Subject: New cordless tracked pool cleaner

Hello,

We sell to owners of private pools who are tired of hoses and floating cables. We want a cordless pool cleaner on tracks that scrubs and vacuums the floor, climbs the walls and reaches the waterline. Pools go up to 80 m² and 3 m deep. We expect to sell 30,000 a year at a middle price.

One charge should give 2.3 hours of cleaning, and recharging should take less than four hours. It should pump 13 m³/h through its filter. The filter should hold at least 2.5 litres, up to 1 kg of wet leaves and sand, and owners must be able to take it out from above and empty it without tools.

It has to stand on our storage shelf, so please stay within 450 mm long, 450 mm wide and 270 mm high. Ready to use but dry, it may weigh 10 kg at most. People lift it out at the pool's edge with one hand on a handle, and the water in it must run out by itself while the dirt stays in.

It lives in chlorinated or salt water and lies in the sun between runs. Protection is to be IP68 at 3 m. A 12 mm test finger must not reach the pump's moving parts, even with the filter out, and no motor may run on dry land.

The owner chooses between off and three programmes with wet hands, on the machine itself. Brushes and tracks wear, so a dealer must be able to change them without opening anything that has to stay dry.

Please send us a design we can take into production.

Kind regards

# The design

**What the water decides**

I start with weight, because it pulls two ways. The cleaner may weigh 10 kg dry, yet it must sink, and then climb. A sealed hull loses at once: the free space around the parts comes to about 11 litres, so keeping it dry would take some 11 kg more ballast. I let the hull flood and keep only one box dry, for battery, motors and electronics. Foam floats high in the nose and along the sides, and two steel plates under the box, trim the machine to an estimated 0.1 kg under water and keep it upright.

What holds it on a wall is the pump's jet. 13 m³/h is 3.6 litres a second. The bars of the outlet grille leave about 2,040 mm² open, so it leaves at 1.77 m/s, which gives 3.6 × 1.77 = 6.4 N. I count on 6 N. Climbing takes 1 N of weight and about 0.6 N of drag, so the tracks need a friction of 1.6 / 6 = 0.27. That is why the outlet points straight up.

**Where the basket goes**

The pump stands on the dry box, its impeller on the motor's own shaft. From the box's top at 152 mm to the outlet at 232 mm it fills the height, so a basket can't sit there as well. I put the basket behind the box, the brush ahead of it and the wheels at the corners. Water enters a 150 x 25 mm slot in the floor at about 1 m/s, lifts a silicone flap, leaves its dirt in the basket and crosses the flooded hull to the pump. The flap falls shut when the pump stops, so the dirt stays in.

The basket holds about 3 litres. It lifts out under a lid with a sprung latch, and its floor opens as a door.

The handle is at the front and the drains are in the tail. Lifted by the handle, the machine hangs tail down and empties through six windows behind two rubber flaps, which the pump sucks shut in use. Full of water it weighs 9 + 11 = 20 kg, so the handle must bear 200 N at rest, and 400 N to allow for a jerk. I have to work out its ribs and the cowl's tabs again for that, which may add some weight. It is a hollow part of the cowl with three ribs from flank to flank and a screwed liner. The cowl's tabs lie under bosses of the shell, so a lift presses them together instead of pulling on six small screws. Eight screws across the hull pass the load on to the chassis, 50 N each on average in such a jerk.

**Two motors for tracks and brushes**

Each track has its own 42 mm gearmotor, 0.7 N m at 80 rpm. A 14-tooth pinion drives a 56-tooth ring on the front wheel, which gives 20 rpm and, after losses, 2.5 N m. One turn moves the track 0.483 m, so it runs at 9.7 m/min. With 0.26 m of brush that sweeps 2.5 m² a minute: 80 m² of floor takes 32 minutes, which leaves time for walls and turns.

A brush motor of its own would add another motor and shaft seal. Instead the wheel's ring drives each brush half through an intermediate gear of 14 teeth. The brush turns the same way as the wheel, four times as fast, and its fin tips sweep dirt back toward the inlet at 0.39 m/s. I allow 0.3 N m for each half, which takes 1.2 N m at the wheel and leaves 1.3 N m, or 17 N, for each track.

The gears are acetal, module 1.5, and mesh over 6.8 mm. At 2.5 N m the tooth force is 2.5 / 0.042 = 60 N and the root stress about 21 MPa. The driver limits the wheel to 4.5 N m, where the stress is 38 MPa.

I leave out a track tensioner. The TPU loop is moulded 8.7 mm short, a stretch of just under 1 %, and pulls with about 30 N in each run. At 4.5 N m the track pulls 59 N and the slack run loses half of that, so a new track only just stays taut. TPU relaxes under steady stretch, so a used one may jump. Before release I have to measure that loss, then mould the loop shorter or lower the current limit.

With the front wheel off, the brush's pinion and shaft pull out sideways and the core drops from its bay. The dry box stays shut.

**Keeping the box dry**

Three shafts leave the box. Magnetic couplings would not wear, but each needs two magnet rotors and a thin wall between them. At a middle price I take standard 8 x 16 x 7 lip seals, open side to the water. At the pump the lip runs at 1.1 m/s, at the tracks at 0.03 m/s. Each drive seal sits in a glass-filled PBT housing centred on the gearbox. The pump's sits in a brass base that also carries the motor's heat, some 7 W, into the passing water.

Tub and cover are PC-ABS, 3 mm thick, with a 3 mm silicone cord between them squeezed by 23 % and 16 screws. At 3 m the water presses with 0.3 bar. I test every box with 0.5 bar of vacuum through the hole of its relief valve.

The knob needs no hole in the box. Its magnet works Hall switches on the main board through the cover. At "off" a switch cuts the drivers' supply without the controller. A two-pin probe stops every motor when it is dry.

The pump takes about 0.09 N m at 2,600 rpm, 25 W at the shaft, so its motor draws some 32 W. For drives and electronics I allow another 9 W on average, 41 W in all. Ten 18650 cells hold 18.25 V × 5.2 Ah = 94.9 Wh.

**Materials and moulds**

At 30,000 a year nearly every rigid plastic piece is injection moulded, with draft and even walls. Most of the outside is ASA, because it stands sun. The chassis is glass-filled polypropylene, with stub axles, gear studs and flap seats moulded in. Wheels run on acetal bushes that water lubricates. Screws are 316 stainless. Galvanised steel brackets stay inside the dry box.

**Putting it together**

The motor shafts end 133 mm from the middle, inside the hull's wall at 135 mm, so the finished and tested box drops straight in and the pinions come on from outside. Brush, ballast and side floats go in before the box, front floats and basket after it. The leads of charger and light have loops that let the top rise 140 mm for plugging in; those inside the box let its cover rise 100 mm. Then come the top, gears, wheels, tracks and side plates. No power lead crosses a moving joint.

**Check against the brief**

Size: met, 388 mm long over brush and tracks, 400 wide, 243 high over the knob. Mass: 9 kg, an estimate, to be weighed. Sinking: missed in sea water, where 8.9 litres gain 0.2 kg of lift; only machines for such pools must get more ballast, trimmed after weighing, as in fresh water it would keep them off the walls. Basket volume: met, about 3 litres. Its load of 1 kg: to be tested on the door's catch. Emptying without tools: met.

Running time: missed on paper. A new battery gives 94.9 / 41 = 2.3 h, with no reserve for ageing or hard driving. The brushes' allowance alone uses up the 9 W: 5 W at their shafts, about 9 W at the motors, which leaves nothing for tracks and electronics. So the pack needs cells above 2.6 Ah, and charging a new sum. Charging: 5.2 Ah at 2 A is 2.6 h plus the final taper; the total is to be tested. Floor area: to be tested. One charge lets the brush pass over it four times, but its paths will overlap.

Flow: to be tested. The motor gives 0.1 N m against the 0.09 needed, which is a thin margin; if a dirty filter takes it, the motor must grow.

Walls and waterline: to be tested, and missed with a sandy load. Another 0.2 kg of weight under water raises the friction needed to (2.9 + 0.6) / 6 = 0.58, so with 1 kg of wet sand it stays on the floor. A stronger jet would cost running time, so I ask the buyer: may it stay on the floor until the owner fetches it by the handle, with a supplied hook on a pool pole, and empties the basket? Or shall pump, battery and charger grow, at a higher price and a weight that may pass 10 kg? The hook isn't in the model yet; it is to be packed with the charger either way, since an empty battery also leaves the machine on the floor.

IP68: to be tested. The cover's broad ceiling is the box's least certain part, and the lip seals wear: I still have to work out the ceiling's stress at 0.5 bar and set when the seals are changed. Finger guard: met, with openings under 10 mm in the grille and about 10 mm at the duct's mouth. Dry-land stop: the probe's task, to be tested with its pins still wet. Handle at 400 N: missed, until its ribs and the cowl's tabs are worked out again and have held that load. Draining: to be tested.

Programmes: met, four knob positions. Changing brushes and tracks: met. Chlorine, salt and sun: to be tested. Acetal suffers in strong chlorine, and the PC-ABS lid fades sooner than ASA, so the lid must become ASA, and the acetal give way if it fails. The pump's C360 brass base loses zinc in salt water and needs a dezincification-resistant brass. Salt water pits 304 stainless, so the springs of latch and knob are 316. Price: not costed.

The model that follows still has the handle for 200 N and the present pump, battery and charger. I won't release it until the changes above are made, the handle has held its new load and the buyer has answered about the sand.

design.py (build123d, millimetres) builds the pieces and their assembly, and ends with product, the parts list, where each made piece names the folder of its shop programs. Its other words: bodies: what moves as one, the first standing still; joins: how the copies of a body hold; joints: a tree, each at 0 in the pose drawn; after: joints that move first; holds_by: the pair that keeps a setting, or hand, or load; stops: copies that meet at the end of a range; couples: gears, screws, belts and cables; followers: pushed along until they touch; springs: their two ends; cables: drawn only; order: each copy with the way it comes from, and how far; show: about six seconds of the product at work; comes_out: pulls right out; limbs: a latch, tab or flap that bends as part of its piece; yearly: how many are made in a year; spec: the ratings, loads, sizes and flows of such a product; drives: what moves each axis; tools: tool points with their payload. Part 1 of 4:

FILE: design.py
"""Cordless tracked pool cleaner. +x forward, +y to its left, z up; the origin is on the floor between the axles."""
import functools
import math

from build123d import *


# ---- running gear
HALF_WIDTH = 200
TRACK_W = 43
BODY_Y = 156  # half width of the body between the tracks
AXLE_X, AXLE_Z = 108, 85
WHEEL_R = 75
BELT_T, BELT_GRIP, BELT_PULL = 3.5, 0.3, 1.7  # as moulded, the loop is BELT_GRIP under the wheels' radius and BELT_PULL short of each axle: stretched on by 8.7 mm, it pulls with 30 N
COVER_R = 72.5
CLEATS, CLEAT_H = 56, 5.5
WHEEL_TEETH, BELT_TEETH, BELT_TOOTH_H = 48, 91, 5  # the teeth run between the wheel's flange and its cover
TRAY_Y = 139  # floor of the gear trays in the chassis' sides
WHEEL_Y = 150.5  # the wheel's inner face; its other sizes count from here
RIM_R, RIM_FROM, RIM_TO, WEB_AT, HUB_L = 66.6, 7.5, 45.5, 26.5, 35
STUB_D, STUB_FROM, STUB_TO = 30, 148.7, 186
BUSH_D, THRUST_R = 34.6, (18.4, 21.4)  # the bush's flange runs on a ring round the stub axle
AXLE_BOSS_TO = 161
HOOK_R, HOOK_Y = RIM_R - 2, (12, 28)  # the wheel covers' snap hooks
PLATE_Y, PLATE_DISH, PLUG_Z, PLUG_D, PLATE_POST_TO = 199, 4.5, 46, 13, 160

# ---- gears: 14 teeth on 56 at the wheel, and 56 through 14 on 14 at the brush
MODULE, RING_TEETH, PINION_TEETH, GEAR_W = 1.5, 56, 14, 8
GEAR_Y, PINION_W = 142, 7.3
MESH_R = MODULE * (RING_TEETH + PINION_TEETH) / 2
MOTOR_ANGLE, BRUSH_ANGLE, BRUSH_REACH = 190, -43.5, 56.5
IDLER_ANGLE = BRUSH_ANGLE + math.degrees(math.acos((MESH_R ** 2 + BRUSH_REACH ** 2 - (MODULE * PINION_TEETH) ** 2) / (2 * MESH_R * BRUSH_REACH)))
SHAFT_D, SHAFT_FLAT, SHAFT_END_Y = 8, 3, 133  # the flat lies 3 from the axis
PINION_HUB_D, PINION_HUB_Y, SMALL_BUSH_D = 14, 122, 17.6
STUD_D, STUD_TO = 8, GEAR_Y + PINION_W + 0.3

# ---- brush
BRUSH_R, FINS = 46.7, 24  # the fins reach 1.3 beyond the cleats of the fitted track, so that one or two are always bent on the floor
BRUSH_FROM, BRUSH_TO = 3, 131
FIN_ROWS = ((3, 22), (23.5, 42.5), (44, 63), (64.5, 87), (111, 131))
FOAM_FROM, FOAM_TO, FOAM_R, FOAM_BORE = 87, 111, 45, 49  # stretched 7 % onto the sleeve, which swells it by 1 so that it bears on the floor
CORE_R, SLEEVE_T = 24, 2.8
BRUSH_BUSH_Y = 135.85  # the back of the flange of the brush's bush, which lies on the cheek of the bay

# ---- chassis and shell
BODY_R, FLOOR_Z, SEAM_Z, NOSE_X = 79.5, 14, 116, 183  # the seam lies at axle height behind and at SEAM_Z in front
TRAY_R, SKIRT_R = 72, 56
TUB_Y, BAY_Y, BAY_R, BAY_SLOPE = 135.2, 136.3, 51.5, 20
INLET = (-82, -57, 75, 38)  # from x, to x, half width, top of the throat
DRAIN_X, DRAIN_Y, DRAIN_W, DRAIN_Z = -166, 64.5, 95, (33, 64)
FLAP_T, FLAP_SCREW_Z, FLAP_SCREWS, DRAIN_SEAT_T = 1.5, 58.5, (-34, 0, 34), 4.7
SHELL_SCREWS = [(-162, 116), (-48, 148), (48, 148), (144, 136)]  # x, z; behind the side plate and the wheels' driver holes
COWL_SCREWS = [(-20, 142, 162), (70, 144.5, 162), (151, 116, 146)]  # x, y, z
SUPPORT_SCREWS, SUPPORT_Z = (157, 174), 113
FLOAT, SIDE_FLOAT, BASKET_GUIDES = (106, 144, 14, 92, 110, 168), (-69, 21, 115, 136, 24.5, 86.5), (-125, -70)
LIP_RIBS, LIP_PITCH, LIP_Z = 37, 7.2, 118.5

# ---- top
LID_AT, LID_SEAM_R, LID_OPEN = (-8, 219), 18, 100  # hinge axis
ARM_Y, ARM_W, ARM_T, ARM_SCREW_X, ARM_SCREW_Y, ARM_FOOT_Z = 90.5, 14, 4.4, -40, 8, 214
TAIL_X, TAIL_R = -171.4, 390
LATCH_AT, LATCH_R, LATCH_HALF, LATCH_OPEN = (-160, 179.5), 15.4, 45.7, 14  # the pivot stands over the hooks, so a push on the lid can't open them
CATCH_X, CATCH_Z, CATCH_TOP, CATCH_Y, LATCH_LUG_Y, LATCH_SPRING_Z, LATCH_SPRING_X = -159, 168, 175.3, (31, 35), 18, 187, (-168.5, -152)
LATCH_STOP = (-151, 182.5)  # x and z at which the latch's tails meet the lid's stop ribs, so that the spring stays loaded while the lid is open
DECK_HALF, SCOOP_HALF, HANDLE_X, HANDLE_Z = 101, 95.2, (88, 117), 221
DECK_SCREWS, DECK_EAR_Y, DECK_EAR_Z = (8, 48), 108, 214
HANDLE_RIBS, HANDLE_HAUNCH = ((99, 220.2), (106.8, 217.6), (112, 216.6)), 6  # x and lower edge of the ribs along the handle
AIR_HOLE = (5, 228.5, 230.7)  # lets the air out of the hollow handle: width, from z, to z
LINER_SCREWS, LINER_SCREW_X, LINER_Z, LINER_HALF = (-60, 0, 60), 99, 220, 88
OUTLET_X, OUTLET_Z, GRILLE_R, GRILLE_SCREW_Y, GRILLE_FOOT = 19, 232.5, 33, 40.5, 212
KNOB_AT, KNOB_D, KNOB_Z, KNOB_H = (30, -74), 32, 225.3, 18
DETENT_R, DETENT_FLOOR, MAGNET, STEM_Z = 10.5, 213, (10, 5), 153.5
HALL_R, MAGNET_R = 13, 18  # the magnet runs outside the ring of Hall switches, so that the two beside it are sure to release
PORT_AT, PORT_Y, PORT_CAP_D = (30, 205), 134.5, 24
LIGHT_X, LIGHT_Z, LIGHT_SCREW_Y = 153, 166, 42  # the light's board
LIGHT_BOARD_SIZE, LIGHT_BACK, LENS_SCREW = (96, 16), 146.5, (156.5, 57, 174)

# ---- motor box, pump and basket
BOX_X, BOX_Y, BOX_FLOOR, BOX_RIM, BOX_TOP = (-20, 87), 107, 31, 135, 152
BOX_FLANGE, BOX_SCREW_AT, GASKET_AT, GASKET_D = 13.5, 9, 3.2, 3
BOX_FEET, BOX_FOOT_Z, BOX_FOOT_D = [(x, y) for x in (-5, 72) for y in (-86, 86)], 20, 8.6
BALLAST_T = 5
MOTOR_FACE_Y, MOTOR_PCD, BRACKET_T, BRACKET_Z, BRACKET_SCREW = 97.5, 35, 1.5, 52, (25.5, 88)  # 42 mm planetary flange: 4 x M4 on 35, pilot 25
SEAL_D, SEAL_H, SEAL_Y, SEAL_SCREW = 16, 7, 118, 17.5  # DIN 3760 seal 8 x 16 x 7
NOSE_D, NOSE_RING, NOSE_CORD = 26, 23, 2  # seal housings and pump base pass through the box, each with an O-ring 23 x 2 that is squeezed by 20 %
HOUSING_T, MOTOR_PILOT, PUMP_PILOT = 4, 25, 22
BASE_D, BASE_T, BASE_H, BASE_GROOVE, BASE_RECESS, BASE_BORE = 36, 4, 22, (10, 12.7), 3.5, 9  # the pump's base
PUMP_Z, PUMP_SCREW, PUMP_SHAFT_Z, DUCT_Z, DUCT_SCREW_R, DUCT_R = 141, 22, 199, 174, 43, 31
BATTERY, STRAP_X, STRAP_Y = (-19.3, 36.3, 67.5, 38), 8.5, 75  # from x, to x, half length, height
BOARD_AT, BOARD_SIZE, BOARD_HOLES, BOARD_Z = (34, -69), (98, 64), (44, 27), 141
VALVE_AT, CHARGE_AT, LIGHT_AT, PROBE_AT = BOX_PORTS = [(-4 + 26.5 * k, 72) for k in range(4)]  # relief valve, sockets for the leads of charger and light, water probe
BASKET = (-148, -42, 110, 27, 178)  # from x, to x, half width, from z, to z
BASKET_WALL, BASKET_DRAFT, DOOR_AT, DOOR_T, DOOR_CATCH_Z, THROAT_Z = 2, 1, (-40, 31), 2.5, 43, 50

# ---- walls
WALL = 3.0  # chassis, shell, motor box
SKIN = 2.6  # cowl, deck, lid
DRAFT = 0.7
GAP = 0.4  # seam between two covers
TAN_DRAFT = math.tan(math.radians(DRAFT))

# ---- the shell's wall, level by level: z, then (x, y) from the middle of the tail round to the middle of the nose
SHELL_ROWS = [
    (70, (-184, 0), (-184, 45), (-183, 115), (-182, 172), (-152, 186), (-80, 186), (0, 186), (90, 186), (168, 186), (188, 170), (190, 110), (191, 45), (191, 0)),
    (114, (-180, 0), (-180, 45), (-178, 110), (-174, 164), (-148, 180), (-80, 178), (0, 178), (90, 178), (164, 182), (186, 166), (188, 110), (189, 45), (189, 0)),
    (138, (-176, 0), (-176, 45), (-170, 104), (-165, 149), (-142, 170), (-80, 168), (0, 168), (90, 169), (150, 172), (176, 157), (184, 105), (186, 45), (186, 0)),
    (156, (-174, 0), (-174, 45), (-165, 98), (-158, 136), (-136, 153), (-80, 158), (0, 160), (90, 161), (140, 161), (163, 140), (174, 100), (178, 45), (178, 0)),
    (172, (-172.5, 0), (-172.5, 42), (-161, 96), (-153, 128), (-137, 137), (-80, 144), (0, 151), (90, 153), (132, 150), (152, 126), (163, 92), (167, 45), (167, 0)),
    (188, (-171.6, 0), (-171.6, 40), (-160, 96), (-152, 125), (-138, 131), (-80, 136), (0, 143), (90, 145), (122, 141), (140, 114), (149, 86), (152, 45), (152, 0)),
    (214, (-170.6, 0), (-170.6, 40), (-159, 95), (-151, 123), (-139, 127), (-80, 128), (0, 131), (80, 131), (104, 126), (118, 100), (124, 76), (126, 45), (126, 0)),
]
# ---- the shell's shoulder: x, then its height on the centre line and at y = 100, 130 and 170
SHOULDER_ROWS = [
    (-200, 204, 202, 185, 150), (-153, 210, 208, 189, 154), (-126, 214, 212, 194, 160), (-106, 211, 209, 193, 161),
    (-70, 202, 200, 187.5, 162), (-30, 190, 189, 181.5, 165), (-16, 190, 189, 184, 168), (0, 196, 195, 191, 175),
    (16, 198, 197, 193, 177), (60, 197, 196, 193, 177), (102, 195, 194, 191.5, 177), (125, 182, 183, 181.5, 170),
    (148, 166, 168, 169, 162), (170, 156, 158, 159, 154), (205, 146, 147, 147, 143),
]
# ---- the cowl's wall: z, then (x, y) as above
COWL_ROWS = [
    (130, (-190, 0), (-190, 60), (-188, 112), (-150, 120), (-100, 131), (-30, 138), (40, 141), (104, 143), (136, 131), (157, 102), (167, 66), (171, 28), (171, 0)),
    (190, (-188, 0), (-188, 60), (-186, 107), (-150, 116.5), (-100, 127), (-30, 132), (40, 135), (102, 138), (133, 126), (154, 99), (165, 64), (169, 28), (169, 0)),
    (245, (-186, 0), (-186, 60), (-184, 103), (-150, 112), (-100, 122), (-30, 126), (40, 128), (99, 131), (129, 120), (151, 96), (163, 62), (167, 28), (167, 0)),
]
# ---- the roof: x, height in the channel, height beside it, then (y, z) of ridge, shoulder and eaves
ROOF_ROWS = [
    (-195, 202, 201, (104, 194), (116, 192), (124, 190)),
    (-150, 208.5, 207.8, (104, 202), (116, 200.5), (124, 198.5)),
    (-125, 211, 211.7, (104, 206.5), (116, 204.5), (124, 202)),
    (-75, 218, 220.3, (104, 217), (118, 213), (127, 204)),
    (-25, 224, 227.5, (104, 226), (121, 223), (131, 209)),
    (30, 228.5, 232, (104, 232), (126, 229), (134, 212)),
    (65, 233, 234, (105, 234), (128, 229), (135, 210)),
    (88, 233.5, 233.5, (105, 232.5), (127, 223), (136, 203)),
    (102, 229.5, 229.5, (102, 227.5), (124, 215), (135, 196)),
    (122, 214.5, 214.5, (95, 213), (114, 202), (128, 189)),
    (145, 196.5, 196.3, (84, 195), (98, 189.5), (110, 183)),
    (162, 183.3, 183, (75, 182), (86, 178), (98, 173)),
    (185, 165, 165, (64, 164), (74, 160), (86, 155)),
]
CHANNEL_Y = 45
# ---- the deck and its handle scoop: x, then the height in the channel and at y = 48, 72, 88, 96 and 104
DECK_ROWS = [
    (-45, 221.5, 224.7, 224.3, 223.7, 223.3, 222.6), (-25, 224, 227.5, 227.1, 226.6, 226.2, 225.6), (10, 225, 228.5, 228, 227.5, 227, 226.5),
    (48, 224.5, 228, 227.6, 227.2, 226.8, 226.5), (60, 220.5, 223.5, 223.8, 224.5, 225.3, 226), (71, 206, 207, 210, 215, 221, 226),
    (83, 194, 195, 198.5, 205, 214, 226), (98, 189, 190, 193.5, 200, 210, 226), (120, 188, 188.5, 192.5, 198.5, 208.5, 226), (165, 188, 188.5, 192.5, 198.5, 208.5, 226),
]


# ---------------------------------------------------------------- modelling aids
def block(x0, x1, y0, y1, z0, z1):
    return Solid.make_box(abs(x1 - x0), abs(y1 - y0), abs(z1 - z0), Plane((min(x0, x1), min(y0, y1), min(z0, z1))))


def peg(at, way, d, length, draft=0.0):
    """A boss, stud or hole of diameter d at its foot, which narrows along way by draft."""
    plane = Plane(at, z_dir=way)
    if not draft:
        return Solid.make_cylinder(d / 2, length, plane)
    return Solid.make_cone(d / 2, d / 2 - length * math.tan(math.radians(draft)), length, plane)


def outline(points, plane=Plane.XY):
    return Wire.make_polygon([plane.from_local_coords(p) for p in points])


def across(points, y0, y1):
    """A side view (x, z), drawn out from y0 to y1."""
    return Solid.extrude(Face(Wire.make_polygon([(x, y0, z) for x, z in points])), (0, y1 - y0, 0))


def along(points, x0, x1):
    """An end view (y, z), drawn out from x0 to x1."""
    return Solid.extrude(Face(Wire.make_polygon([(x0, y, z) for y, z in points])), (x1 - x0, 0, 0))


def turned(points):
    """A half section (r, z), revolved about z."""
    return Solid.revolve(Face(outline(points, Plane.XZ)), 360, Axis.Z)


def rounded(x0, x1, y0, y1, z, r):
    wire = outline([(x0, y0, z), (x1, y0, z), (x1, y1, z), (x0, y1, z)])
    return wire.fillet_2d(r, wire.vertices()) if r else wire


def pad(x0, x1, y0, y1, z0, z1, r=0.0, draft=DRAFT):
    """A block with round corners that has these sizes at z0 and narrows toward z1 by draft."""
    d = abs(z1 - z0) * math.tan(math.radians(draft))
    x0, x1, y0, y1 = min(x0, x1), max(x0, x1), min(y0, y1), max(y0, y1)
    return Solid.make_loft([rounded(x0, x1, y0, y1, z0, r), rounded(x0 + d, x1 - d, y0 + d, y1 - d, z1, r and r - d)], ruled=True)


def stadium(r, y0, y1, draft=0.0):
    """The track's outline at radius r, from y0 to y1, narrowing toward y1."""
    def wire(radius, y):
        ends = [[(s * AXLE_X, y, AXLE_Z - s * radius), (s * (AXLE_X + radius), y, AXLE_Z), (s * AXLE_X, y, AXLE_Z + s * radius)] for s in (1, -1)]
        return Wire([Edge.make_three_point_arc(*ends[0]), Edge.make_line(ends[0][2], ends[1][0]), Edge.make_three_point_arc(*ends[1]), Edge.make_line(ends[1][2], ends[0][0])])
    return Solid.make_loft([wire(r, y0), wire(r - abs(y1 - y0) * math.tan(math.radians(draft)), y1)], ruled=True)


def boss(at, way, d, length):
    """A screw boss whose end lies at the point at; it thickens toward its root, along way."""
    return peg(at, way, d, length, -DRAFT)


def pilot(at, way, screw, length):
    """The cored hole for a thread-forming screw, with a lead-in."""
    r = 0.4 * screw
    return turned([(0, 0), (r + 0.4, 0), (r, 0.6), (r - 0.009 * length, length), (0, length)]).moved(Plane(at, z_dir=way).location)


def polar(r, angle, centre=(0, 0)):
    return centre[0] + r * math.cos(math.radians(angle)), centre[1] + r * math.sin(math.radians(angle))


def ring_of(solid, count, first=0.0):
    return [solid.rotate(Axis.Z, first + 360 * k / count) for k in range(count)]


def both(*solids):
    """These and their mirror images on the other side of the robot."""
    return [*solids, *(solid.mirror(Plane.XZ) for solid in solids)]


UP, DOWN, LEFT, RIGHT, AHEAD, BACK = (0, 0, 1), (0, 0, -1), (0, 1, 0), (0, -1, 0), (1, 0, 0), (-1, 0, 0)
SIDES = (-1, 1)


def even(rows, count):
    """Rows of numbers at even steps of the first, on curves that never overshoot the given rows."""
    steps = [b[0] - a[0] for a, b in zip(rows, rows[1:])]
    rates = [[(v - u) / h for u, v in zip(a, b)] for a, b, h in zip(rows, rows[1:], steps)]
    slopes = [rates[0], *([2 * p * q / (p + q) if p * q > 0 else 0 for p, q in zip(a, b)] for a, b in zip(rates, rates[1:])), rates[-1]]
    out = []
    for i in range(count):
        s, k = i * sum(steps) / (count - 1), 0
        while k < len(steps) - 1 and s > steps[k]:
            s, k = s - steps[k], k + 1
        t, h = s / steps[k], steps[k]
        out.append([(1 + 2 * t) * (1 - t) ** 2 * a + t * (1 - t) ** 2 * h * p + t * t * (3 - 2 * t) * b + t * t * (t - 1) * h * q for a, b, p, q in zip(rows[k], rows[k + 1], slopes[k], slopes[k + 1])])
    return out


def sculpt(rows, across, inset=0.0, count=16, floor=100):
    """A smooth body, symmetric about y = 0, lofted through half sections (level, (u, v), ...) given by their control points.
    across "z": closed plan outlines of (x, y); across "x": arches of (y, z) standing on floor. inset: how far inside the surface it lies."""
    flat = even([[row[0], *(v for point in row[1:] for v in point)] for row in rows], count)
    halves = [[Vector(u, v, row[0]) if across == "z" else Vector(row[0], u, v) for u, v in zip(row[1::2], row[2::2])] for row in flat]
    axis, sections = Vector(0, 0, 1) if across == "z" else Vector(1, 0, 0), []
    for k, half in enumerate(halves):
        before, after, moved = halves[max(k - 1, 0)], halves[min(k + 1, count - 1)], []
        for i, point in enumerate(half):
            along = (point - half[max(i - 1, 0)] if i else Vector(0, 1, 0)).normalized() + (half[i + 1] - point if i + 1 < len(half) else point - half[i - 1]).normalized()
            inward = along.cross(axis).normalized()
            lean = (after[i] - before[i]).dot(inward) / (after[i] - before[i]).dot(axis)
            moved.append(point + inward * inset * math.hypot(1, lean))
        for end, beside in ((0, 1), (-1, -2))[:2 if across == "z" else 1]:
            moved[end] = Vector(moved[beside].X, 0, moved[beside].Z)
        other = [Vector(p.X, -p.Y, p.Z) for p in reversed(moved)]
        poles = moved + other[1:] if across == "z" else other + moved[1:]
        curve = Edge.make_bspline(poles, [0] * 3 + list(range(len(poles) - 2)) + [len(poles) - 3] * 3, 3)
        corners = [poles[-1], Vector(poles[-1].X, poles[-1].Y, floor - inset), Vector(poles[0].X, poles[0].Y, floor - inset), poles[0]]
        sections.append(Wire([curve] if across == "z" else [curve, *(Edge.make_line(a, b) for a, b in zip(corners, corners[1:]))]))
    return Solid.make_loft(sections)


MOTOR_X, MOTOR_Z = polar(MESH_R, MOTOR_ANGLE, (AXLE_X, AXLE_Z))
IDLER_X, IDLER_Z = polar(MESH_R, IDLER_ANGLE, (AXLE_X, AXLE_Z))
BRUSH_X, BRUSH_Z = polar(BRUSH_REACH, BRUSH_ANGLE, (AXLE_X, AXLE_Z))


@functools.cache
def shell_wall(inset=0.0):
    return sculpt(SHELL_ROWS, "z", inset, 14)


@functools.cache
def shoulder(inset=0.0):
    rows = [(x, (0, mid), (50, mid), (100, a), (115, (a + b) / 2 + (a - b) / 8), (130, b), (150, (b + c) / 2), (170, c), (195, c - (b - c) * 0.6)) for x, mid, a, b, c in SHOULDER_ROWS]
    return sculpt(rows, "x", inset, 40, floor=50)


@functools.cache
def cowl_wall(inset=0.0):
    return sculpt(COWL_ROWS, "z", inset, 5)


def roof_section(x, low, high, ridge, shoulder_point, eaves):
    (yr, zr), (ys, zs), (ye, ze) = ridge, shoulder_point, eaves
    top, fall, edge = (high - zr) / (yr - CHANNEL_Y), (zr - zs) / (ys - yr), (zs - ze) / (ye - ys)
    crease = 3 if x > 95 else 6
    return (x, (0, low), (25, low), (CHANNEL_Y - 8, low), (CHANNEL_Y - 3, low), (CHANNEL_Y + 1, high), (CHANNEL_Y + 6, high), (yr - crease, zr + top * crease), (yr, zr),
            (yr + crease, zr - fall * crease * (1 if x > 95 else 0.6)), (ys, zs), (ye, ze), (ye + 10, ze - edge * 10), (160, ze - edge * (160 - ye)))


@functools.cache
def roof(inset=0.0):
    return sculpt([roof_section(*row) for row in ROOF_ROWS], "x", inset, 36)


# ---------------------------------------------------------------- tracks and wheels
BELT_X, BELT_MID = AXLE_X - BELT_PULL, WHEEL_R + BELT_T / 2
BELT_LENGTH = 4 * BELT_X + 2 * math.pi * BELT_MID


def on_belt(s):
    """The place s along the belt's middle line from its foremost point; its x points outward."""
    quarter, s = math.pi * BELT_MID / 2, s % BELT_LENGTH
    if s > BELT_LENGTH - quarter:
        s -= BELT_LENGTH
    top, rear, bottom = s - quarter, s - quarter - 2 * BELT_X, s - 3 * quarter - 2 * BELT_X
    x, angle = (BELT_X, 90 * s / quarter) if top < 0 else (BELT_X - top, 90) if rear < 0 else (-BELT_X, 90 + 90 * rear / quarter) if bottom < 0 else (bottom - BELT_X, 270)
    return Pos(x, 0, 0) * Rot(0, 0, angle) * Pos(BELT_MID, 0, 0)


def make_track():
    half = TRACK_W / 2
    with BuildPart() as cleat:
        with BuildSketch():
            Polygon((0, -2.4), (BELT_T / 2 + CLEAT_H, -1.2), (BELT_T / 2 + CLEAT_H, 1.2), (0, 2.4), align=None)
        extrude(amount=half, both=True)
        fillet(cleat.edges().filter_by(Axis.Y).group_by(Axis.X)[-1], 4.5)
    with BuildPart() as tooth:
        with BuildSketch():
            Polygon((0, 3.9), (-BELT_T / 2 - BELT_TOOTH_H, 2.2), (-BELT_T / 2 - BELT_TOOTH_H, -2.2), (0, -3.9), align=None)
        extrude(amount=half - 5.5, both=True)
    with BuildPart() as track:
        with BuildSketch():
            SlotCenterToCenter(2 * BELT_X, 2 * (WHEEL_R + BELT_T))
        extrude(amount=half, both=True)
        for end in (0, -1):
            face = track.faces().sort_by(Axis.Z)[end]
            chamfer(face.edges(), 0.6, 5, reference=face)
        with BuildSketch():
            SlotCenterToCenter(2 * BELT_X, 2 * (WHEEL_R - BELT_GRIP))
        extrude(amount=half, both=True, mode=Mode.SUBTRACT)
        add([cleat.part.moved(on_belt((k + 0.5) * BELT_LENGTH / CLEATS)) for k in range(CLEATS)])
        add([tooth.part.moved(on_belt(k * BELT_LENGTH / BELT_TEETH)) for k in range(BELT_TEETH)])
    return track.part


def gear_face(teeth):
    """Involute teeth, 20 degrees, with 0.3 of backlash; one tooth is centred on +x."""
    pitch = MODULE * teeth / 2
    base, tip, root = pitch * math.cos(math.radians(20)), pitch + 0.9 * MODULE, pitch - 1.25 * MODULE

    def half_angle(r):
        roll = math.acos(min(base / r, 1))
        return math.degrees((math.pi * MODULE / 2 - 0.15) / (2 * pitch) + math.tan(math.radians(20)) - math.radians(20) - math.tan(roll) + roll)

    start, edges = max(base, root), []
    radii = (start, (start + tip) / 2, tip)
    for k in range(teeth):
        mid, following = 360 * k / teeth, 360 * (k + 1) / teeth
        rising, falling = [polar(r, mid - half_angle(r)) for r in radii], [polar(r, mid + half_angle(r)) for r in reversed(radii)]
        edges += [Edge.make_three_point_arc(*rising), Edge.make_line(rising[-1], falling[0]), Edge.make_three_point_arc(*falling)]
        gap = [falling[-1], polar(start, following - half_angle(start))]
        if root < base:
            gap[1:1] = [polar(root, mid + half_angle(base)), polar(root, following - half_angle(base))]
        edges += [Edge.make_line(a, b) for a, b in zip(gap, gap[1:])]
    return Face(Wire(edges))


def hook_strips(r0, r1, z0, z1, spare=0.0):
    """The four pieces of a ring at which a wheel cover hooks into its wheel."""
    ring = turned([(r0, z0), (r1, z0), (r1, z1), (r0, z1)])
    return [strip for side in SIDES for strip in (ring & block(-80, 80, side * (HOOK_Y[0] - spare), side * (HOOK_Y[1] + spare), z0, z1)).solids()]


def bush_keys(play=0.0):
    """Two keys under the flange of a wheel's bush, which keep it from turning in the hub."""
    return ring_of(pad(BUSH_D / 2 - 1, BUSH_D / 2 + 1.6 + play, -2 - play, 2 + play, -0.5, 2.2 + play, 0, 2), 2)


def wheel(geared):
    root, bore, web_top = WHEEL_R - BELT_TOOTH_H - 0.4, BUSH_D / 2, WEB_AT + WALL
    flange = RIM_FROM + 3.5
    with BuildPart() as body:
        with BuildSketch(Plane.XZ):
            Polygon((bore, 0), (47, 0), (47.4, WEB_AT), (RIM_R, WEB_AT), (RIM_R + 0.25, RIM_FROM), (WHEEL_R, RIM_FROM), (WHEEL_R, flange - 0.6), (root, flange), (root - 0.35, RIM_TO),
                    (RIM_R + 0.2, RIM_TO), (RIM_R, web_top), (44.4, web_top), (44, WALL), (bore + 3, WALL), (bore + 2.65, HUB_L), (bore - 0.35, HUB_L), align=None)
        revolve(axis=Axis.Z)
        tooth = Solid.make_loft([outline([(root - 1.5, -a, z), (tip, -b, z), (tip, b, z), (root - 1.5, a, z)]) for z, tip, a, b in ((flange - 1, WHEEL_R - 0.05, 2.05, 1.15), (RIM_TO, WHEEL_R - 0.4, 1.7, 0.8))], ruled=True)
        add(ring_of(tooth, WHEEL_TEETH, 180 / WHEEL_TEETH))
        add(ring_of(pad(bore + 1.5, 45.5, -1.1, 1.1, WALL - 1, web_top - 1), 6, 30))
        add(ring_of(pad(45.8, RIM_R + 1.3, -1.1, 1.1, WEB_AT + 1, RIM_FROM + 8), 6, 0))
        add(hook_strips(HOOK_R - 4.5, HOOK_R + 0.15, WEB_AT - 0.01, web_top + 0.01, 0.4), mode=Mode.SUBTRACT)
        with Locations((0, 0, web_top)), Locations(*[polar(62, a) for a in (45, 75, 105, 135, 225, 255, 285, 315)]):
            Hole(4.3, WALL)  # a driver reaches the shell's screws through these
        add(bush_keys(0.15), mode=Mode.SUBTRACT)
        if geared:
            with BuildSketch():
                add(gear_face(RING_TEETH))
            extrude(amount=-GEAR_W)
            add(peg((0, 0, -GEAR_W), UP, 74, GEAR_W, 1), mode=Mode.SUBTRACT)
    return body.part


def make_drive_wheel():
    return wheel(True)


def make_idler_wheel():
    return wheel(False)


def make_wheel_bush():
    bore, outside, shank = STUB_D / 2 + 0.15, BUSH_D / 2, HUB_L
    with BuildPart() as bush:
        with BuildSketch(Plane.XZ):
            Polygon((bore + 0.5, -1.5), (THRUST_R[1] + 0.6, -1.5), (THRUST_R[1] + 0.6, 0), (outside + 0.02, 0), (outside - 0.32, shank - 1), (outside - 0.8, shank), (bore - 0.37, shank), (bore, -1), align=None)
        revolve(axis=Axis.Z)
        add(bush_keys())
    return bush.part


def make_axle_cap():
    deep = STUB_TO - AXLE_BOSS_TO
    with BuildPart() as cap:
        with BuildSketch(Plane.XZ):
            Polygon((2.3, -deep), (8, -deep), (12.1, -3), (12.2, 0), (19, 0), (19, 2.4), (9.8, 2.4), (9.7, -2.6), (6, 2.5 - deep), (2.3, 2.5 - deep), align=None)
        revolve(axis=Axis.Z)
    return cap.part


COVER_T = HALF_WIDTH - 0.5 - WHEEL_Y - RIM_TO


def cover_relief(grow=0.0):
    """The hollows between the three forked arms on a wheel cover's face; grown, the bulges behind them."""
    z, g = COVER_T - grow, grow * 0.55

    def pocket(level, near, far, near_w, far_w, r):
        wire = outline([(near, -near_w, level), (far, -far_w, level), (far, far_w, level), (near, near_w, level)])
        return wire.fillet_2d(r, wire.vertices())

    def lens(level, apex, arc, tip_angle):
        a, b = polar(arc, -tip_angle), polar(arc, tip_angle)
        return Wire([Edge.make_line((apex, 0, level), (*a, level)), Edge.make_three_point_arc((*a, level), (arc, 0, level), (*b, level)), Edge.make_line((*b, level), (apex, 0, level))])

    floor = Pos(68, 0, z - 1.4) * Rot(0, -4, 0) * Pos(-68, 0, 0)
    fork = Solid.make_loft([pocket(z + 0.3, 21 - 2 * g, 69 + g, 9.5 + g, 16.5 + g, 3 + g), pocket(0, 31 - g / 2, 68 + g, 9 + g, 15 + g, 2.5 + g).moved(floor)], ruled=True)
    scoop = Solid.make_loft([lens(z + 0.3, 34.5 - g, 69 + g, 43 + g), lens(z - 4.5, 43 - g, 60 + g, 25 + g)], ruled=True)
    dish = turned([(0, z - 3), (4.5 + g / 3, z - 3), (10 + g / 2, z - 2), (13 + g / 2, z - 0.6), (16.5 + g / 2, z + 0.1), (0, z + 0.1)])
    return [*ring_of(fork, 3), *ring_of(scoop, 3, 60), dish]


def make_wheel_cover():
    catch, wall = WEB_AT - RIM_TO - 0.1, 2.5
    with BuildPart() as cover:
        Cylinder(COVER_R, COVER_T, align=(Align.CENTER, Align.CENTER, Align.MIN))
        fillet(cover.edges().sort_by(Axis.Z)[-1], 1.5)
        add(turned([(0, 0), (HOOK_R, 0), (HOOK_R, -6), (0, -6)]))
        room = turned([(0, COVER_T - wall), (HOOK_R - 2.6, COVER_T - wall), (HOOK_R - 2.3, -6), (0, -6)])
        add(room.cut(*cover_relief(wall)), mode=Mode.SUBTRACT)
        add(cover_relief(), mode=Mode.SUBTRACT)
        # the barbs' backs slope at 45 degrees and hold about 30 N each: a blade behind the rim, between two of the wheel's teeth, levers the cover off
        hook = turned([(HOOK_R - 2.3, -6), (HOOK_R, -6), (HOOK_R, catch + 0.2), (HOOK_R + 0.75, catch - 0.55), (HOOK_R + 0.75, catch - 1.1), (HOOK_R - 0.6, catch - 4.5), (HOOK_R - 1.9, catch - 4.5)])
        add([hook & pad(-80, 80, side * HOOK_Y[0], side * HOOK_Y[1], -6, catch - 5, 0, 1) for side in SIDES])
    return cover.part


PLATE_HALF_H = WHEEL_R - BELT_GRIP - 0.8


def plate_dish(sunk=0.0):
    """The four facets that dish a side plate."""
    return Solid.make_loft([rounded(-58, 58, -PLATE_HALF_H + 2, PLATE_HALF_H - 2, -sunk, 2), rounded(-2, 2, -PLUG_Z - 2, PLUG_Z + 2, -PLATE_DISH - sunk, 1.5)], ruled=True)


def make_side_plate():
    deep = PLATE_Y - PLATE_POST_TO
    with BuildPart() as plate:
        with BuildSketch() as face:
            Rectangle(2 * (AXLE_X - 24), 2 * PLATE_HALF_H)
            with Locations((-AXLE_X, 0), (AXLE_X, 0)):
                Circle(WHEEL_R + 0.7, mode=Mode.SUBTRACT)
        extrude(amount=-SKIN)
        add(plate_dish(SKIN) & Solid.extrude(face.sketch.face(), (0, 0, -20)))
        add([peg((0, side * PLUG_Z, -2), DOWN, PLUG_D + 4.6, deep - 2, 1) for side in SIDES])
        add([pad(-1, 1, -PLUG_Z + 7.4, PLUG_Z - 7.4, -PLATE_DISH - 1, -20), *(pad(-28, 28, y - 1, y + 1, -PLATE_DISH - 0.5, -14) for y in (-20, 20))])  # ribs
        add(plate_dish(), mode=Mode.SUBTRACT)
        for side in SIDES:
            add([peg((0, side * PLUG_Z, 0), DOWN, PLUG_D + 0.13, 10, 0.55), peg((0, side * PLUG_Z, -10), DOWN, PLUG_D - 0.6, deep - 13, 1), peg((0, side * PLUG_Z, 0), DOWN, 4.6, deep)], mode=Mode.SUBTRACT)
    return plate.part


def make_plug():
    r = PLUG_D / 2
    with BuildPart() as plug:
        with BuildSketch(Plane.XZ):
            Polygon((0, 4.4), (r - 1.7, 4.4), (r - 1.6, 0), (r - 0.4, 0), (r + 0.2, 0.8), (r + 0.2, 3.2), (r - 0.6, 3.9), (r - 0.65, 5.6), (r - 1, 6), (0, 6), align=None)
        revolve(axis=Axis.Z)
    return plug.part


# ---------------------------------------------------------------- gears
def d_section(play=0.0):
    """The 8 mm shafts with their flat toward +x."""
    with BuildSketch() as section:
        Circle(SHAFT_D / 2 + play)
        with Locations((SHAFT_FLAT + play, 0)):
            Rectangle(SHAFT_D, SHAFT_D, align=(Align.MIN, Align.CENTER), mode=Mode.SUBTRACT)
    return section.sketch.face()


def d_hole(tight, wide, play=0.02):
    """A drafted hole for such a shaft, from its tight end to its wide one."""
    return Solid.make_loft([d_section(p).outer_wire().moved(Pos(0, 0, z)) for z, p in ((tight, play), (wide, play + 0.0095 * abs(wide - tight)))], ruled=True)


def hub_r(y):
    """The radius of a pinion's drafted hub."""
    return PINION_HUB_D / 2 - 0.0103 * (GEAR_Y - y)


def make_pinion():
    hub, seat = GEAR_Y - PINION_HUB_Y, SHAFT_END_Y - GEAR_Y
    with BuildPart() as pinion:
        with BuildSketch():
            add(gear_face(PINION_TEETH))
        extrude(amount=PINION_W)
        add(turned([(0, 0), (hub_r(GEAR_Y), 0), (hub_r(PINION_HUB_Y + 0.6), 0.6 - hub), (PINION_HUB_D / 2 - 0.7, -hub), (0, -hub)]))
        add(turned([(0, PINION_W), (5.9, PINION_W), (5.8, 0.8), (4.5, 0), (4.4, seat + 2.5), (2.15, seat + 2.5), (2.15, seat), (0, seat)]), mode=Mode.SUBTRACT)
        add(d_hole(seat, -hub), mode=Mode.SUBTRACT)
    return pinion.part


def make_idler_gear():
    """It runs on its stud over its whole width."""
    foot, bore = TRAY_Y + 0.2 - GEAR_Y, STUD_D / 2 + 0.08
    with BuildPart() as gear:
        with BuildSketch():
            add(gear_face(PINION_TEETH))
        extrude(amount=PINION_W)
        add(peg((0, 0, 0), DOWN, 13, -foot, 2))
        add(turned([(0, PINION_W), (bore - 0.09, PINION_W), (bore, foot + 0.4), (bore + 0.4, foot), (0, foot)]), mode=Mode.SUBTRACT)
    return gear.part


BUSH_GRIP, BUSH_FLANGE = 3.4, GEAR_Y - 0.3 - TRAY_Y


def make_gear_bush():
    bore, outside, flange = PINION_HUB_D / 2 + 0.12, SMALL_BUSH_D / 2, BUSH_FLANGE
    with BuildPart() as bush:
        with BuildSketch(Plane.XZ):
            Polygon((bore, -5.2), (outside - 0.5, -5.2), (outside + 0.3, -3.8), (outside + 0.3, -BUSH_GRIP), (outside, -BUSH_GRIP), (outside, 0),
                    (outside + 1.5, 0), (outside + 1.5, flange), (bore + 0.4, flange), (bore, flange - 0.4), align=None)
        revolve(axis=Axis.Z)
    return bush.part


# ---------------------------------------------------------------- brush; z runs outward from the robot's middle
CORE_MID = (BRUSH_FROM + BRUSH_TO) / 2
CORE_KEYS = 4
JOURNAL_D, JOURNAL_TO, SUPPORT_T = 5.5, 7, 3.6


CORE_LAND, COLLAR_TO = 18, BRUSH_BUSH_Y - BUSH_FLANGE - 0.3


def core_bore(grow=0.0):
    """The brush core's long bore. Its mouth is 0.08 tight on the pinion's hub."""
    foot = JOURNAL_TO + CORE_LAND
    return turned([(0, foot), (SHAFT_D / 2 + 0.3 + grow, foot), (hub_r(foot + 4) - 0.04 + grow, foot + 4), (hub_r(COLLAR_TO - 0.5) - 0.04 + grow, COLLAR_TO - 0.5), (hub_r(COLLAR_TO) + 0.3 + grow, COLLAR_TO), (0, COLLAR_TO)])


def make_brush_core():
    """Carried at both ends: on the flatted shaft inboard, on the pinion's hub outboard. Its end faces take the side thrust, against the support and the bush's flange.
    With the wheel off, pinion and shaft pull out sideways and the core drops out of the bay for a new sleeve and ring."""
    slope, hub, foot = (CORE_MID - BRUSH_FROM) * 0.0105, 9.9, JOURNAL_TO + CORE_LAND
    with BuildPart() as core:
        with BuildSketch(Plane.XZ):
            Polygon((0, JOURNAL_TO), (6.6, JOURNAL_TO), (6.8, foot - 2), (8.6, foot + 3), (9.2, CORE_MID - 1.3), (CORE_R - 3.2, CORE_MID - 1.3), (CORE_R - 3.2 + slope, JOURNAL_TO), (CORE_R - slope, JOURNAL_TO), (CORE_R, CORE_MID),
                    (CORE_R - slope, BRUSH_TO), (CORE_R - 3.2 + slope, BRUSH_TO), (CORE_R - 3.2, CORE_MID + 1.3), (hub, CORE_MID + 1.3), (hub - slope, COLLAR_TO), (0, COLLAR_TO), align=None)
        revolve(axis=Axis.Z)
        for end in (JOURNAL_TO + 6, BRUSH_TO - 15):
            add(ring_of(pad(5, CORE_R - 1.5, -1.2, 1.2, CORE_MID, end, 0, 0.55), CORE_KEYS, 45))
        for end in (BRUSH_FROM + 20, BRUSH_TO - 20):
            add(ring_of(pad(CORE_R - 2, CORE_R + 1.3, -1.5, 1.5, CORE_MID, end, 0, 0.55), CORE_KEYS))
        add([core_bore(), d_hole(JOURNAL_TO, foot)], mode=Mode.SUBTRACT)
    return core.part


def make_brush_sleeve():
    with BuildPart() as sleeve:
        with BuildSketch(Plane.XY.offset(BRUSH_FROM)):
            Circle(CORE_R + SLEEVE_T - 0.5)
        extrude(amount=BRUSH_TO - BRUSH_FROM)
        for start, end in FIN_ROWS:
            with BuildSketch(Plane.XY.offset(start)):
                with PolarLocations(0, FINS):
                    Polygon((CORE_R, -1), (BRUSH_R, -0.55), (BRUSH_R, 0.55), (CORE_R, 1), align=None)
            extrude(amount=end - start)
        with BuildSketch():
            Circle(CORE_R - 0.5)  # drawn onto the core
            with PolarLocations(CORE_R - 0.7, CORE_KEYS):
                Rectangle(4, 3)
        extrude(amount=BRUSH_TO, mode=Mode.SUBTRACT)
    return sleeve.part


def make_foam_ring():
    with BuildPart() as ring:
        with BuildSketch():
            Circle(FOAM_R)
            Circle(FOAM_BORE / 2, mode=Mode.SUBTRACT)
        extrude(amount=FOAM_TO - FOAM_FROM)
    return ring.part


BRUSH_SHAFT_FROM, SHAFT_TAP, SHAFT_TAP_HOLE = 0.5, 10, 13


def make_brush_shaft():
    r, j = SHAFT_D / 2, JOURNAL_D / 2
    with BuildPart() as shaft:
        with BuildSketch(Plane.XZ):
            Polygon((0, BRUSH_SHAFT_FROM), (j - 0.5, BRUSH_SHAFT_FROM), (j, BRUSH_SHAFT_FROM + 0.5), (j, JOURNAL_TO), (r - 0.5, JOURNAL_TO), (r, JOURNAL_TO + 0.5),
                    (r, SHAFT_END_Y - 0.5), (r - 0.5, SHAFT_END_Y), (0, SHAFT_END_Y), align=None)
        revolve(axis=Axis.Z)
        add(block(SHAFT_FLAT, r + 1, -r, r, 0, SHAFT_END_Y), mode=Mode.SUBTRACT)
        add(peg((0, 0, SHAFT_END_Y), DOWN, 4, SHAFT_TAP), mode=Mode.SUBTRACT)
        add(turned([(0, SHAFT_END_Y), (1.65, SHAFT_END_Y), (1.65, SHAFT_END_Y - SHAFT_TAP_HOLE), (0, SHAFT_END_Y - SHAFT_TAP_HOLE - 0.6)]), mode=Mode.SUBTRACT)
    return shaft.part


def make_brush_support():
    """In the plane of the brush's gap: x forward, y up, z along the brush's axis."""
    top, half = SUPPORT_Z - BRUSH_Z, SUPPORT_T / 2
    screws = [x - BRUSH_X for x in SUPPORT_SCREWS]
    with BuildPart() as support:
        with BuildSketch():
            Circle(34)
            Polygon((-12, 20), (33, 5), (screws[1] + 4, top - 12), (screws[1] + 4, top), (screws[0] - 4, top), (screws[0] - 4, 49), (-12, 44), align=None)
        extrude(amount=half, both=True)
        for way in (UP, DOWN):
            add(peg((0, 0, 0), way, 11, JOURNAL_TO - 0.3, 2))
        add([peg((x, top, 0), RIGHT, 7, 12.5) for x in screws])
        add(peg((0, 0, -10), UP, JOURNAL_D + 0.2, 20), mode=Mode.SUBTRACT)
        add([pilot((x, top, 0), RIGHT, 3.5, 10.6) for x in screws], mode=Mode.SUBTRACT)
    return support.part


# ---------------------------------------------------------------- chassis
INNER_FLOOR = FLOOR_Z + WALL


def side_view(inset, top):
    """The chassis' outline seen from the side, inset inside its skin; behind it ends at top, in front at the seam."""
    r, z = BODY_R - inset, FLOOR_Z + inset
    flat = math.sqrt(r * r - (AXLE_Z - z) ** 2)
    with BuildSketch(Plane.XZ) as view:
        with BuildLine():
            RadiusArc((-AXLE_X - r, AXLE_Z), (-AXLE_X - flat, z), -r)
            Line((-AXLE_X - flat, z), (AXLE_X + flat, z))
            RadiusArc((AXLE_X + flat, z), (AXLE_X + r, AXLE_Z), -r)
            RadiusArc((AXLE_X + r, AXLE_Z), (NOSE_X - inset, SEAM_Z - inset), -120)
            Polyline((NOSE_X - inset, SEAM_Z - inset), (AXLE_X, SEAM_Z - inset), (AXLE_X, AXLE_Z), (-AXLE_X - r, AXLE_Z))
        make_face()
        with Locations((0, top)):
            Rectangle(400, 60, align=(Align.MAX, Align.MIN), mode=Mode.SUBTRACT)
    return view.sketch.face()


def brush_bay(grow, half):
    """The arch over the brush, open below and in front."""
    r = BAY_R + grow
    start, end = polar(r, 177, (BRUSH_X, BRUSH_Z)), polar(r, 90 + BAY_SLOPE, (BRUSH_X, BRUSH_Z))
    far = polar(100, BAY_SLOPE, end)
    with BuildPart() as bay:
        with BuildSketch(Plane.XZ):
            with BuildLine():
                RadiusArc(start, end, r)
                Polyline(end, far, (far[0], -10), (start[0] - (start[1] + 10) * math.tan(math.radians(3)), -10), start)
            make_face()
        extrude(amount=half, both=True)
    return bay.part


def bay_room(grow=0.0):
    low, high = BAY_Y + 0.25 + grow, BAY_Y - 1.25 + grow
    return brush_bay(grow, 150) & along([(-low, -10), (low, -10), (high, 140), (-high, 140)], 0, 300)


def tub_room(grow=0.0):
    """The flooded room inside the chassis, open at the top."""
    r = BODY_R - WALL + grow
    width = along([(-TUB_Y - grow, INNER_FLOOR - grow), (TUB_Y + grow, INNER_FLOOR - grow), (TUB_Y + grow + 2.7, 300), (-TUB_Y - grow - 2.7, 300)], -300, 300)
    room = peg((-AXLE_X, -150, AXLE_Z), LEFT, 2 * r, 300).fuse(block(-AXLE_X, 210, -150, 150, 0, 300), block(-210, 0, -150, 150, AXLE_Z, 300))
    return (room & width).cut(brush_bay(WALL - grow, 160))


def drain_pocket(y):
    return pad(DRAIN_Z[0] - 0.6, DRAIN_Z[1] + 0.6, y - DRAIN_W / 2 - 0.6, y + DRAIN_W / 2 + 0.6, -34, 0, 3, 1).moved(Plane((DRAIN_X, 0, 0), x_dir=UP, z_dir=AHEAD).location * Pos(0, -2 * y, 0))


def drain_windows(y):
    return [block(DRAIN_X - 1, DRAIN_X + DRAIN_SEAT_T + 1, y + k * 29 - 13, y + k * 29 + 13, DRAIN_Z[0] + 5, FLAP_SCREW_Z - 6) for k in (-1, 0, 1)]

def tray_features():
    """Stub axles, studs and bosses in the left gear tray; and the holes in them."""
    foot, out = TRAY_Y - 1, []
    holes = [peg((x, TRAY_Y + 5, z), RIGHT, SMALL_BUSH_D, 12) for x, z in ((MOTOR_X, MOTOR_Z), (BRUSH_X, BRUSH_Z))]
    for x in (-AXLE_X, AXLE_X):
        place, r = Plane((x, 0, AXLE_Z), z_dir=LEFT).location, STUB_D / 2
        stub = turned([(r - 3.6, foot), (r + 1, foot), (r + 0.9, STUB_FROM), (r, STUB_FROM), (r - 0.36, STUB_TO - 0.6), (r - 0.9, STUB_TO), (r - 2.7, STUB_TO), (r - 3.1, STUB_FROM)])
        out += [part.moved(place) for part in (stub, peg((0, 0, foot), UP, 9.6, AXLE_BOSS_TO - foot, DRAFT), *ring_of(pad(3, r - 2, -1, 1, foot, AXLE_BOSS_TO - 3), 4))]
        thrust = turned([(THRUST_R[0], foot), (THRUST_R[1], foot), (THRUST_R[1] - 0.15, STUB_FROM), (THRUST_R[0] + 0.15, STUB_FROM)])
        out += [rib.moved(place) for rib in (thrust, *ring_of(pad(r - 1, 32, -1.1, 1.1, foot, STUB_FROM - 1.5), 6, 30))]
        holes.append(pilot((x, AXLE_BOSS_TO, AXLE_Z), RIGHT, 4.2, 21.5))
    for z in (AXLE_Z - PLUG_Z, AXLE_Z + PLUG_Z):
        out.append(boss((0, PLATE_POST_TO, z), RIGHT, 9, PLATE_POST_TO - foot))
        holes.append(pilot((0, PLATE_POST_TO, z), RIGHT, 4.2, 21.5))
    for x, z in SHELL_SCREWS:
        out.append(boss((x, skirt_inside(z) - 0.03, z), RIGHT, 7.6, skirt_inside(z) - foot))
        holes.append(pilot((x, skirt_inside(z) - 0.03, z), RIGHT, 3.5, 13))
    out.append(peg((IDLER_X, foot, IDLER_Z), LEFT, STUD_D, STUD_TO - foot, 0.5))
    holes.append(pilot((IDLER_X, STUD_TO, IDLER_Z), RIGHT, 3.5, 9.3))
    out += [block(-70, 30, foot, TRAY_Y + 3, z - 1, z + 1) for z in (AXLE_Z - 25, AXLE_Z + 25)]
    out += [block(x - 1, x + 1, foot, TRAY_Y + 3, 150, AXLE_Z + TRAY_R - 1) for x in (-80, -48, 0, 48, 80)]
    return out, holes


def skirt_inside(z):
    """y of the inner face of the shell's side at height z."""
    return BODY_Y - 2.4 - 0.01 * (z - AXLE_Z)


def make_chassis():
    x0, x1, half, throat = INLET
    with BuildPart() as chassis:
        extrude(side_view(0, AXLE_Z), amount=BODY_Y, both=True)
        add(stadium(TRAY_R, -BODY_Y, BODY_Y) & along([(s * (skirt_inside(z) - 0.3), z) for s, z in ((-1, AXLE_Z - 10), (1, AXLE_Z - 10), (1, 200), (-1, 200))], -200, 200))
        add(tub_room(), mode=Mode.SUBTRACT)
        add(bay_room(), mode=Mode.SUBTRACT)
        # a dam behind the shell's lip, so that the pump draws through the inlet
        plan = [(NOSE_X - 3.2, -137), (NOSE_X - 1.7, -90), (NOSE_X - 1, 0), (NOSE_X - 1.7, 90), (NOSE_X - 3.2, 137), (200, 137), (200, -137)]
        dam = Solid.make_loft([outline([(x + d, y, z) for x, y in plan]) for d, z in ((0, SEAM_Z - 4), (0.15, LIP_Z + 2.5))], ruled=True)
        add((dam & shell_wall(WALL + 0.3)).cut(brush_bay(0, 160)))
        # gear trays
        lower = Solid.make_loft([side_view(WALL + d, AXLE_Z - WALL - d).outer_wire().moved(Pos(0, y, 0)) for y, d in ((TRAY_Y, 0), (BODY_Y + 1, -0.4))], ruled=True)
        upper = stadium(TRAY_R - WALL, TRAY_Y, BODY_Y + 1, -1.2) & block(-200, 200, 0, 200, AXLE_Z - 15, 200)
        add(both(lower, upper), mode=Mode.SUBTRACT)
        bosses, holes = tray_features()
        add(both(*bosses))
        add(both(*holes), mode=Mode.SUBTRACT)
        # drains with their flap seats
        for y in (-DRAIN_Y, DRAIN_Y):
            add(pad(-200, DRAIN_X + DRAIN_SEAT_T, y - DRAIN_W / 2 - 3.6, y + DRAIN_W / 2 + 3.6, DRAIN_Z[0] - 8, DRAIN_Z[1] + 3.3) & peg((-AXLE_X, -150, AXLE_Z), LEFT, 2 * BODY_R - WALL, 300))
            add([drain_pocket(y), *drain_windows(y)], mode=Mode.SUBTRACT)
            add([peg((DRAIN_X + 1, y + s, FLAP_SCREW_Z), BACK, 5.6, FLAP_T + 0.8) for s in FLAP_SCREWS])
            add([peg((DRAIN_X - 2, y + s, FLAP_SCREW_Z), AHEAD, 1.8, DRAIN_SEAT_T + 3) for s in FLAP_SCREWS], mode=Mode.SUBTRACT)
        # inlet throat, rests and guides for the basket
        add(pad(x0 - 2.6, x1 + 2.6, -half - 2.6, half + 2.6, INNER_FLOOR - 1, throat, 6.6, 1))
        add([pad(x0, x1, -half, half, FLOOR_Z, throat + 1, 4, 1), pad(x0 - 1.5, x1 + 1.5, -half - 1.5, half + 1.5, FLOOR_Z, FLOOR_Z + 2, 5.5, 45)], mode=Mode.SUBTRACT)
        add([pad(x - 1.1, x + 1.1, -TUB_Y - 1.5, TUB_Y + 1.5, INNER_FLOOR - 1, BASKET[3] - DOOR_T) for x in (-135, -105, -48)])
        add(both(*(pad(x - 1.7, x + 1.7, BASKET[2] + 1, TRAY_Y - 0.5, INNER_FLOOR - 1, 100, 0, 0.6) for x in BASKET_GUIDES)))
        # wells for the motor box's screws
        add([peg((x, y, INNER_FLOOR - 1), UP, 14, BOX_FOOT_Z - INNER_FLOOR + 1, 2) for x, y in BOX_FEET])
        add([hole for x, y in BOX_FEET for hole in (peg((x, y, FLOOR_Z), UP, 9, BOX_FOOT_Z - FLOOR_Z - 2.6, 2), peg((x, y, FLOOR_Z), UP, 4.6, 8))], mode=Mode.SUBTRACT)
        # sockets on the front wells locate the box, so that its shafts meet their bushes; the left one is long across the robot
        for (x, y), slack in zip(BOX_FEET[2:], (0, 0.4)):
            r = BOX_FOOT_D / 2 + 0.08
            add(peg((x, y, BOX_FOOT_Z), UP, 14 - 8 * math.tan(math.radians(2)), 3, 2))
            socket = turned([(0, BOX_FOOT_Z), (r, BOX_FOOT_Z), (r + 0.03, BOX_FOOT_Z + 2.4), (r + 0.6, BOX_FOOT_Z + 3), (0, BOX_FOOT_Z + 3)])
            add([socket.moved(Pos(x, y + d, 0)) for d in sorted({-slack, slack})], mode=Mode.SUBTRACT)
        # seat of the brush's support and pockets for the floats
        arch = brush_bay(WALL / 2, 160)
        add(pad(SUPPORT_SCREWS[0] - 7.4, NOSE_X - 1.5, -7.4, 7.4, 95, SUPPORT_Z + WALL).cut(arch))
        add([pad(SUPPORT_SCREWS[0] - 4.7, SUPPORT_SCREWS[1] + 4.7, -4.5, 4.5, 95, SUPPORT_Z), *(peg((x, 0, SUPPORT_Z), UP, 3.9, 5) for x in SUPPORT_SCREWS)], mode=Mode.SUBTRACT)
        fx0, fx1, fy0, fy1, fz, _ = FLOAT
        ribs = [pad(fx0 - 2.5, fx0 + 0.5, fy0, fy1, 60, fz + 20), pad(fx1 - 0.5, fx1 + 2.3, fy0, fy1, 80, fz + 20), *(pad(fx0 - 1, fx1 + 1, y - 1.3, y + 1.3, 60, fz) for y in (fy0 + 15, fy1 - 15)),
                *(pad(fx0 - 1, fx1 + 1, y - 1.5, y + 1.5, 60, fz + 20) for y in (fy0 - 0.5, fy1 + 0.5))]
        add(both(*(rib.cut(arch) for rib in ribs)))
        _, sx, sy, _, sz, _ = SIDE_FLOAT  # it stands on two ribs, squeezed between the side wall, the basket's guide and an angled fence
        add(both(pad(sx - 0.7, sx + 2.7, sy - 2.2, TRAY_Y - 0.5, INNER_FLOOR - 1, 100, 0, 0.6), pad(-30, sx + 1, sy - 2.2, sy + 0.8, INNER_FLOOR - 1, 80, 0, 0.6),
                 pad(-1.1, 1.1, sy, TUB_Y + 1.5, INNER_FLOOR - 1, sz)))
    return chassis.part


def make_drain_flap():
    with BuildPart() as flap:
        with BuildSketch():
            with Locations((0, (DRAIN_Z[0] + DRAIN_Z[1]) / 2 - FLAP_SCREW_Z + 0.3)):
                RectangleRounded(DRAIN_W - 2, DRAIN_Z[1] - DRAIN_Z[0] - 1.4, 2.5)
            with Locations(*[(s, 0) for s in FLAP_SCREWS]):
                Circle(2.8, mode=Mode.SUBTRACT)
        extrude(amount=FLAP_T)
    return flap.part


STRIP_SIZE, STRIP_T = (88, 8), 1


def make_flap_strip():
    with BuildPart() as strip:
        with BuildSketch():
            RectangleRounded(*STRIP_SIZE, 1)
            with Locations(*[(s, 0) for s in FLAP_SCREWS]):
                Circle(1.25, mode=Mode.SUBTRACT)
        extrude(amount=STRIP_T)
    return strip.part


BALLAST_SIZE, BALLAST_HOLE = (110, 38), 14.5


def make_ballast():
    with BuildPart() as plate:
        with BuildSketch():
            RectangleRounded(*BALLAST_SIZE, 5)
            with GridLocations(BOX_FEET[2][0] - BOX_FEET[0][0], 0, 2, 1):
                Circle(BALLAST_HOLE / 2, mode=Mode.SUBTRACT)
        extrude(amount=BALLAST_T)
    return plate.part


def make_float():
    x0, x1, y0, y1, z0, z1 = FLOAT
    with BuildPart() as foam:
        Box(x1 - x0 + 1, y1 - y0, z1 - z0, align=(Align.CENTER, Align.CENTER, Align.MIN))
    return foam.part


def make_side_float():
    x0, x1, y0, y1, z0, z1 = SIDE_FLOAT
    with BuildPart() as foam:
        Box(x1 - x0, y1 - y0, z1 - z0, align=(Align.CENTER, Align.CENTER, Align.MIN))
    return foam.part


# ---------------------------------------------------------------- shell
@functools.cache
def shell_body(inset=0.0):
    """The shell as a solid: wall, shoulder and the bumper round the rear axle."""
    bumper = peg((-AXLE_X, -170, AXLE_Z), LEFT, 2 * (BODY_R - inset), 340)
    if not inset:
        panel = pad(-210, -AXLE_X, -147, 147, 98, 180, 0, -2)
        bumper = bumper.cut(panel.fillet(8, panel.edges().filter_by(Axis.X, tolerance=3).group_by(Axis.Z)[0]).cut(peg((-AXLE_X, -170, AXLE_Z), LEFT, 2 * BODY_R - 1.4, 340)))
    top, foot = (BODY_Y, BODY_Y) if not inset else (BODY_Y - (BODY_Y - skirt_inside(z)) * inset / WALL for z in (240, 60))
    return (shell_wall(inset) & shoulder(inset)).fuse(bumper) & along([(-foot, 60), (foot, 60), (top, 240), (-top, 240)], -250, 250)


def under_lid_edge(lift=0.0):
    """All that lies under the lid's rear edge."""
    with BuildPart() as keep:
        with BuildSketch(Plane.YZ.offset(-200)):
            with BuildLine():
                ThreePointArc((-135, 193 + lift), (0, 180.7 + lift), (135, 193 + lift))
                Polyline((135, 193 + lift), (135, 100), (-135, 100), (-135, 193 + lift))
            make_face()
        extrude(amount=60)
    return keep.part


def lid_corners(grow=0.0):
    """The room for the lid's rear corners, between upright cheeks on the shell."""
    def plan(z, g):
        return outline([(x + g * (x > -150), s * (y + g), z) for s, x, y in ((-1, -180, 110.5), (-1, -139.2, 119.3), (1, -139.2, 119.3), (1, -180, 110.5))])
    return Solid.make_loft([plan(175, grow), plan(215, grow + 0.45)], ruled=True).cut(under_lid_edge(-grow))


def latch_pocket(grow=0.0):
    """The finger recess under the latch."""
    def section(x, g):
        wire = Wire.make_polygon([(x, s * (y + g), z) for s, y, z in ((-1, 48.3, 200), (-1, 43.6, 156 - g), (1, 43.6, 156 - g), (1, 48.3, 200))])
        return wire.fillet_2d(6 + g, wire.vertices().sort_by(Axis.Z)[:2])
    return Solid.make_loft([section(-200, grow + 0.7), section(CATCH_X + grow, grow)], ruled=True)


def catch_windows():
    return both(block(CATCH_X - 1, CATCH_X + 5, CATCH_Y[0] - 0.6, CATCH_Y[1] + 0.6, CATCH_Z - 6.5, CATCH_Z + 0.4))


def lip_band():
    """The ribbed band over the brush, as seen from the front; its upper edge is bevelled square to the wall."""
    edge, rise = [(-136, SEAM_Z), (-127, 127.5), (-117, 134), (-100, 137), (-58, 135), (0, 133)], 0.5
    with BuildPart() as band:
        with BuildSketch(Plane((NOSE_X + 1.5 - 20, 0, -20 * rise), x_dir=LEFT, z_dir=AHEAD)):
            with BuildLine():
                Spline(*edge, *[(-y, z) for y, z in edge[-2::-1]])
                Polyline((136, SEAM_Z), (136, 100), (-136, 100), (-136, SEAM_Z))
            make_face()
        extrude(amount=45, dir=(1, 0, rise))
    return band.part
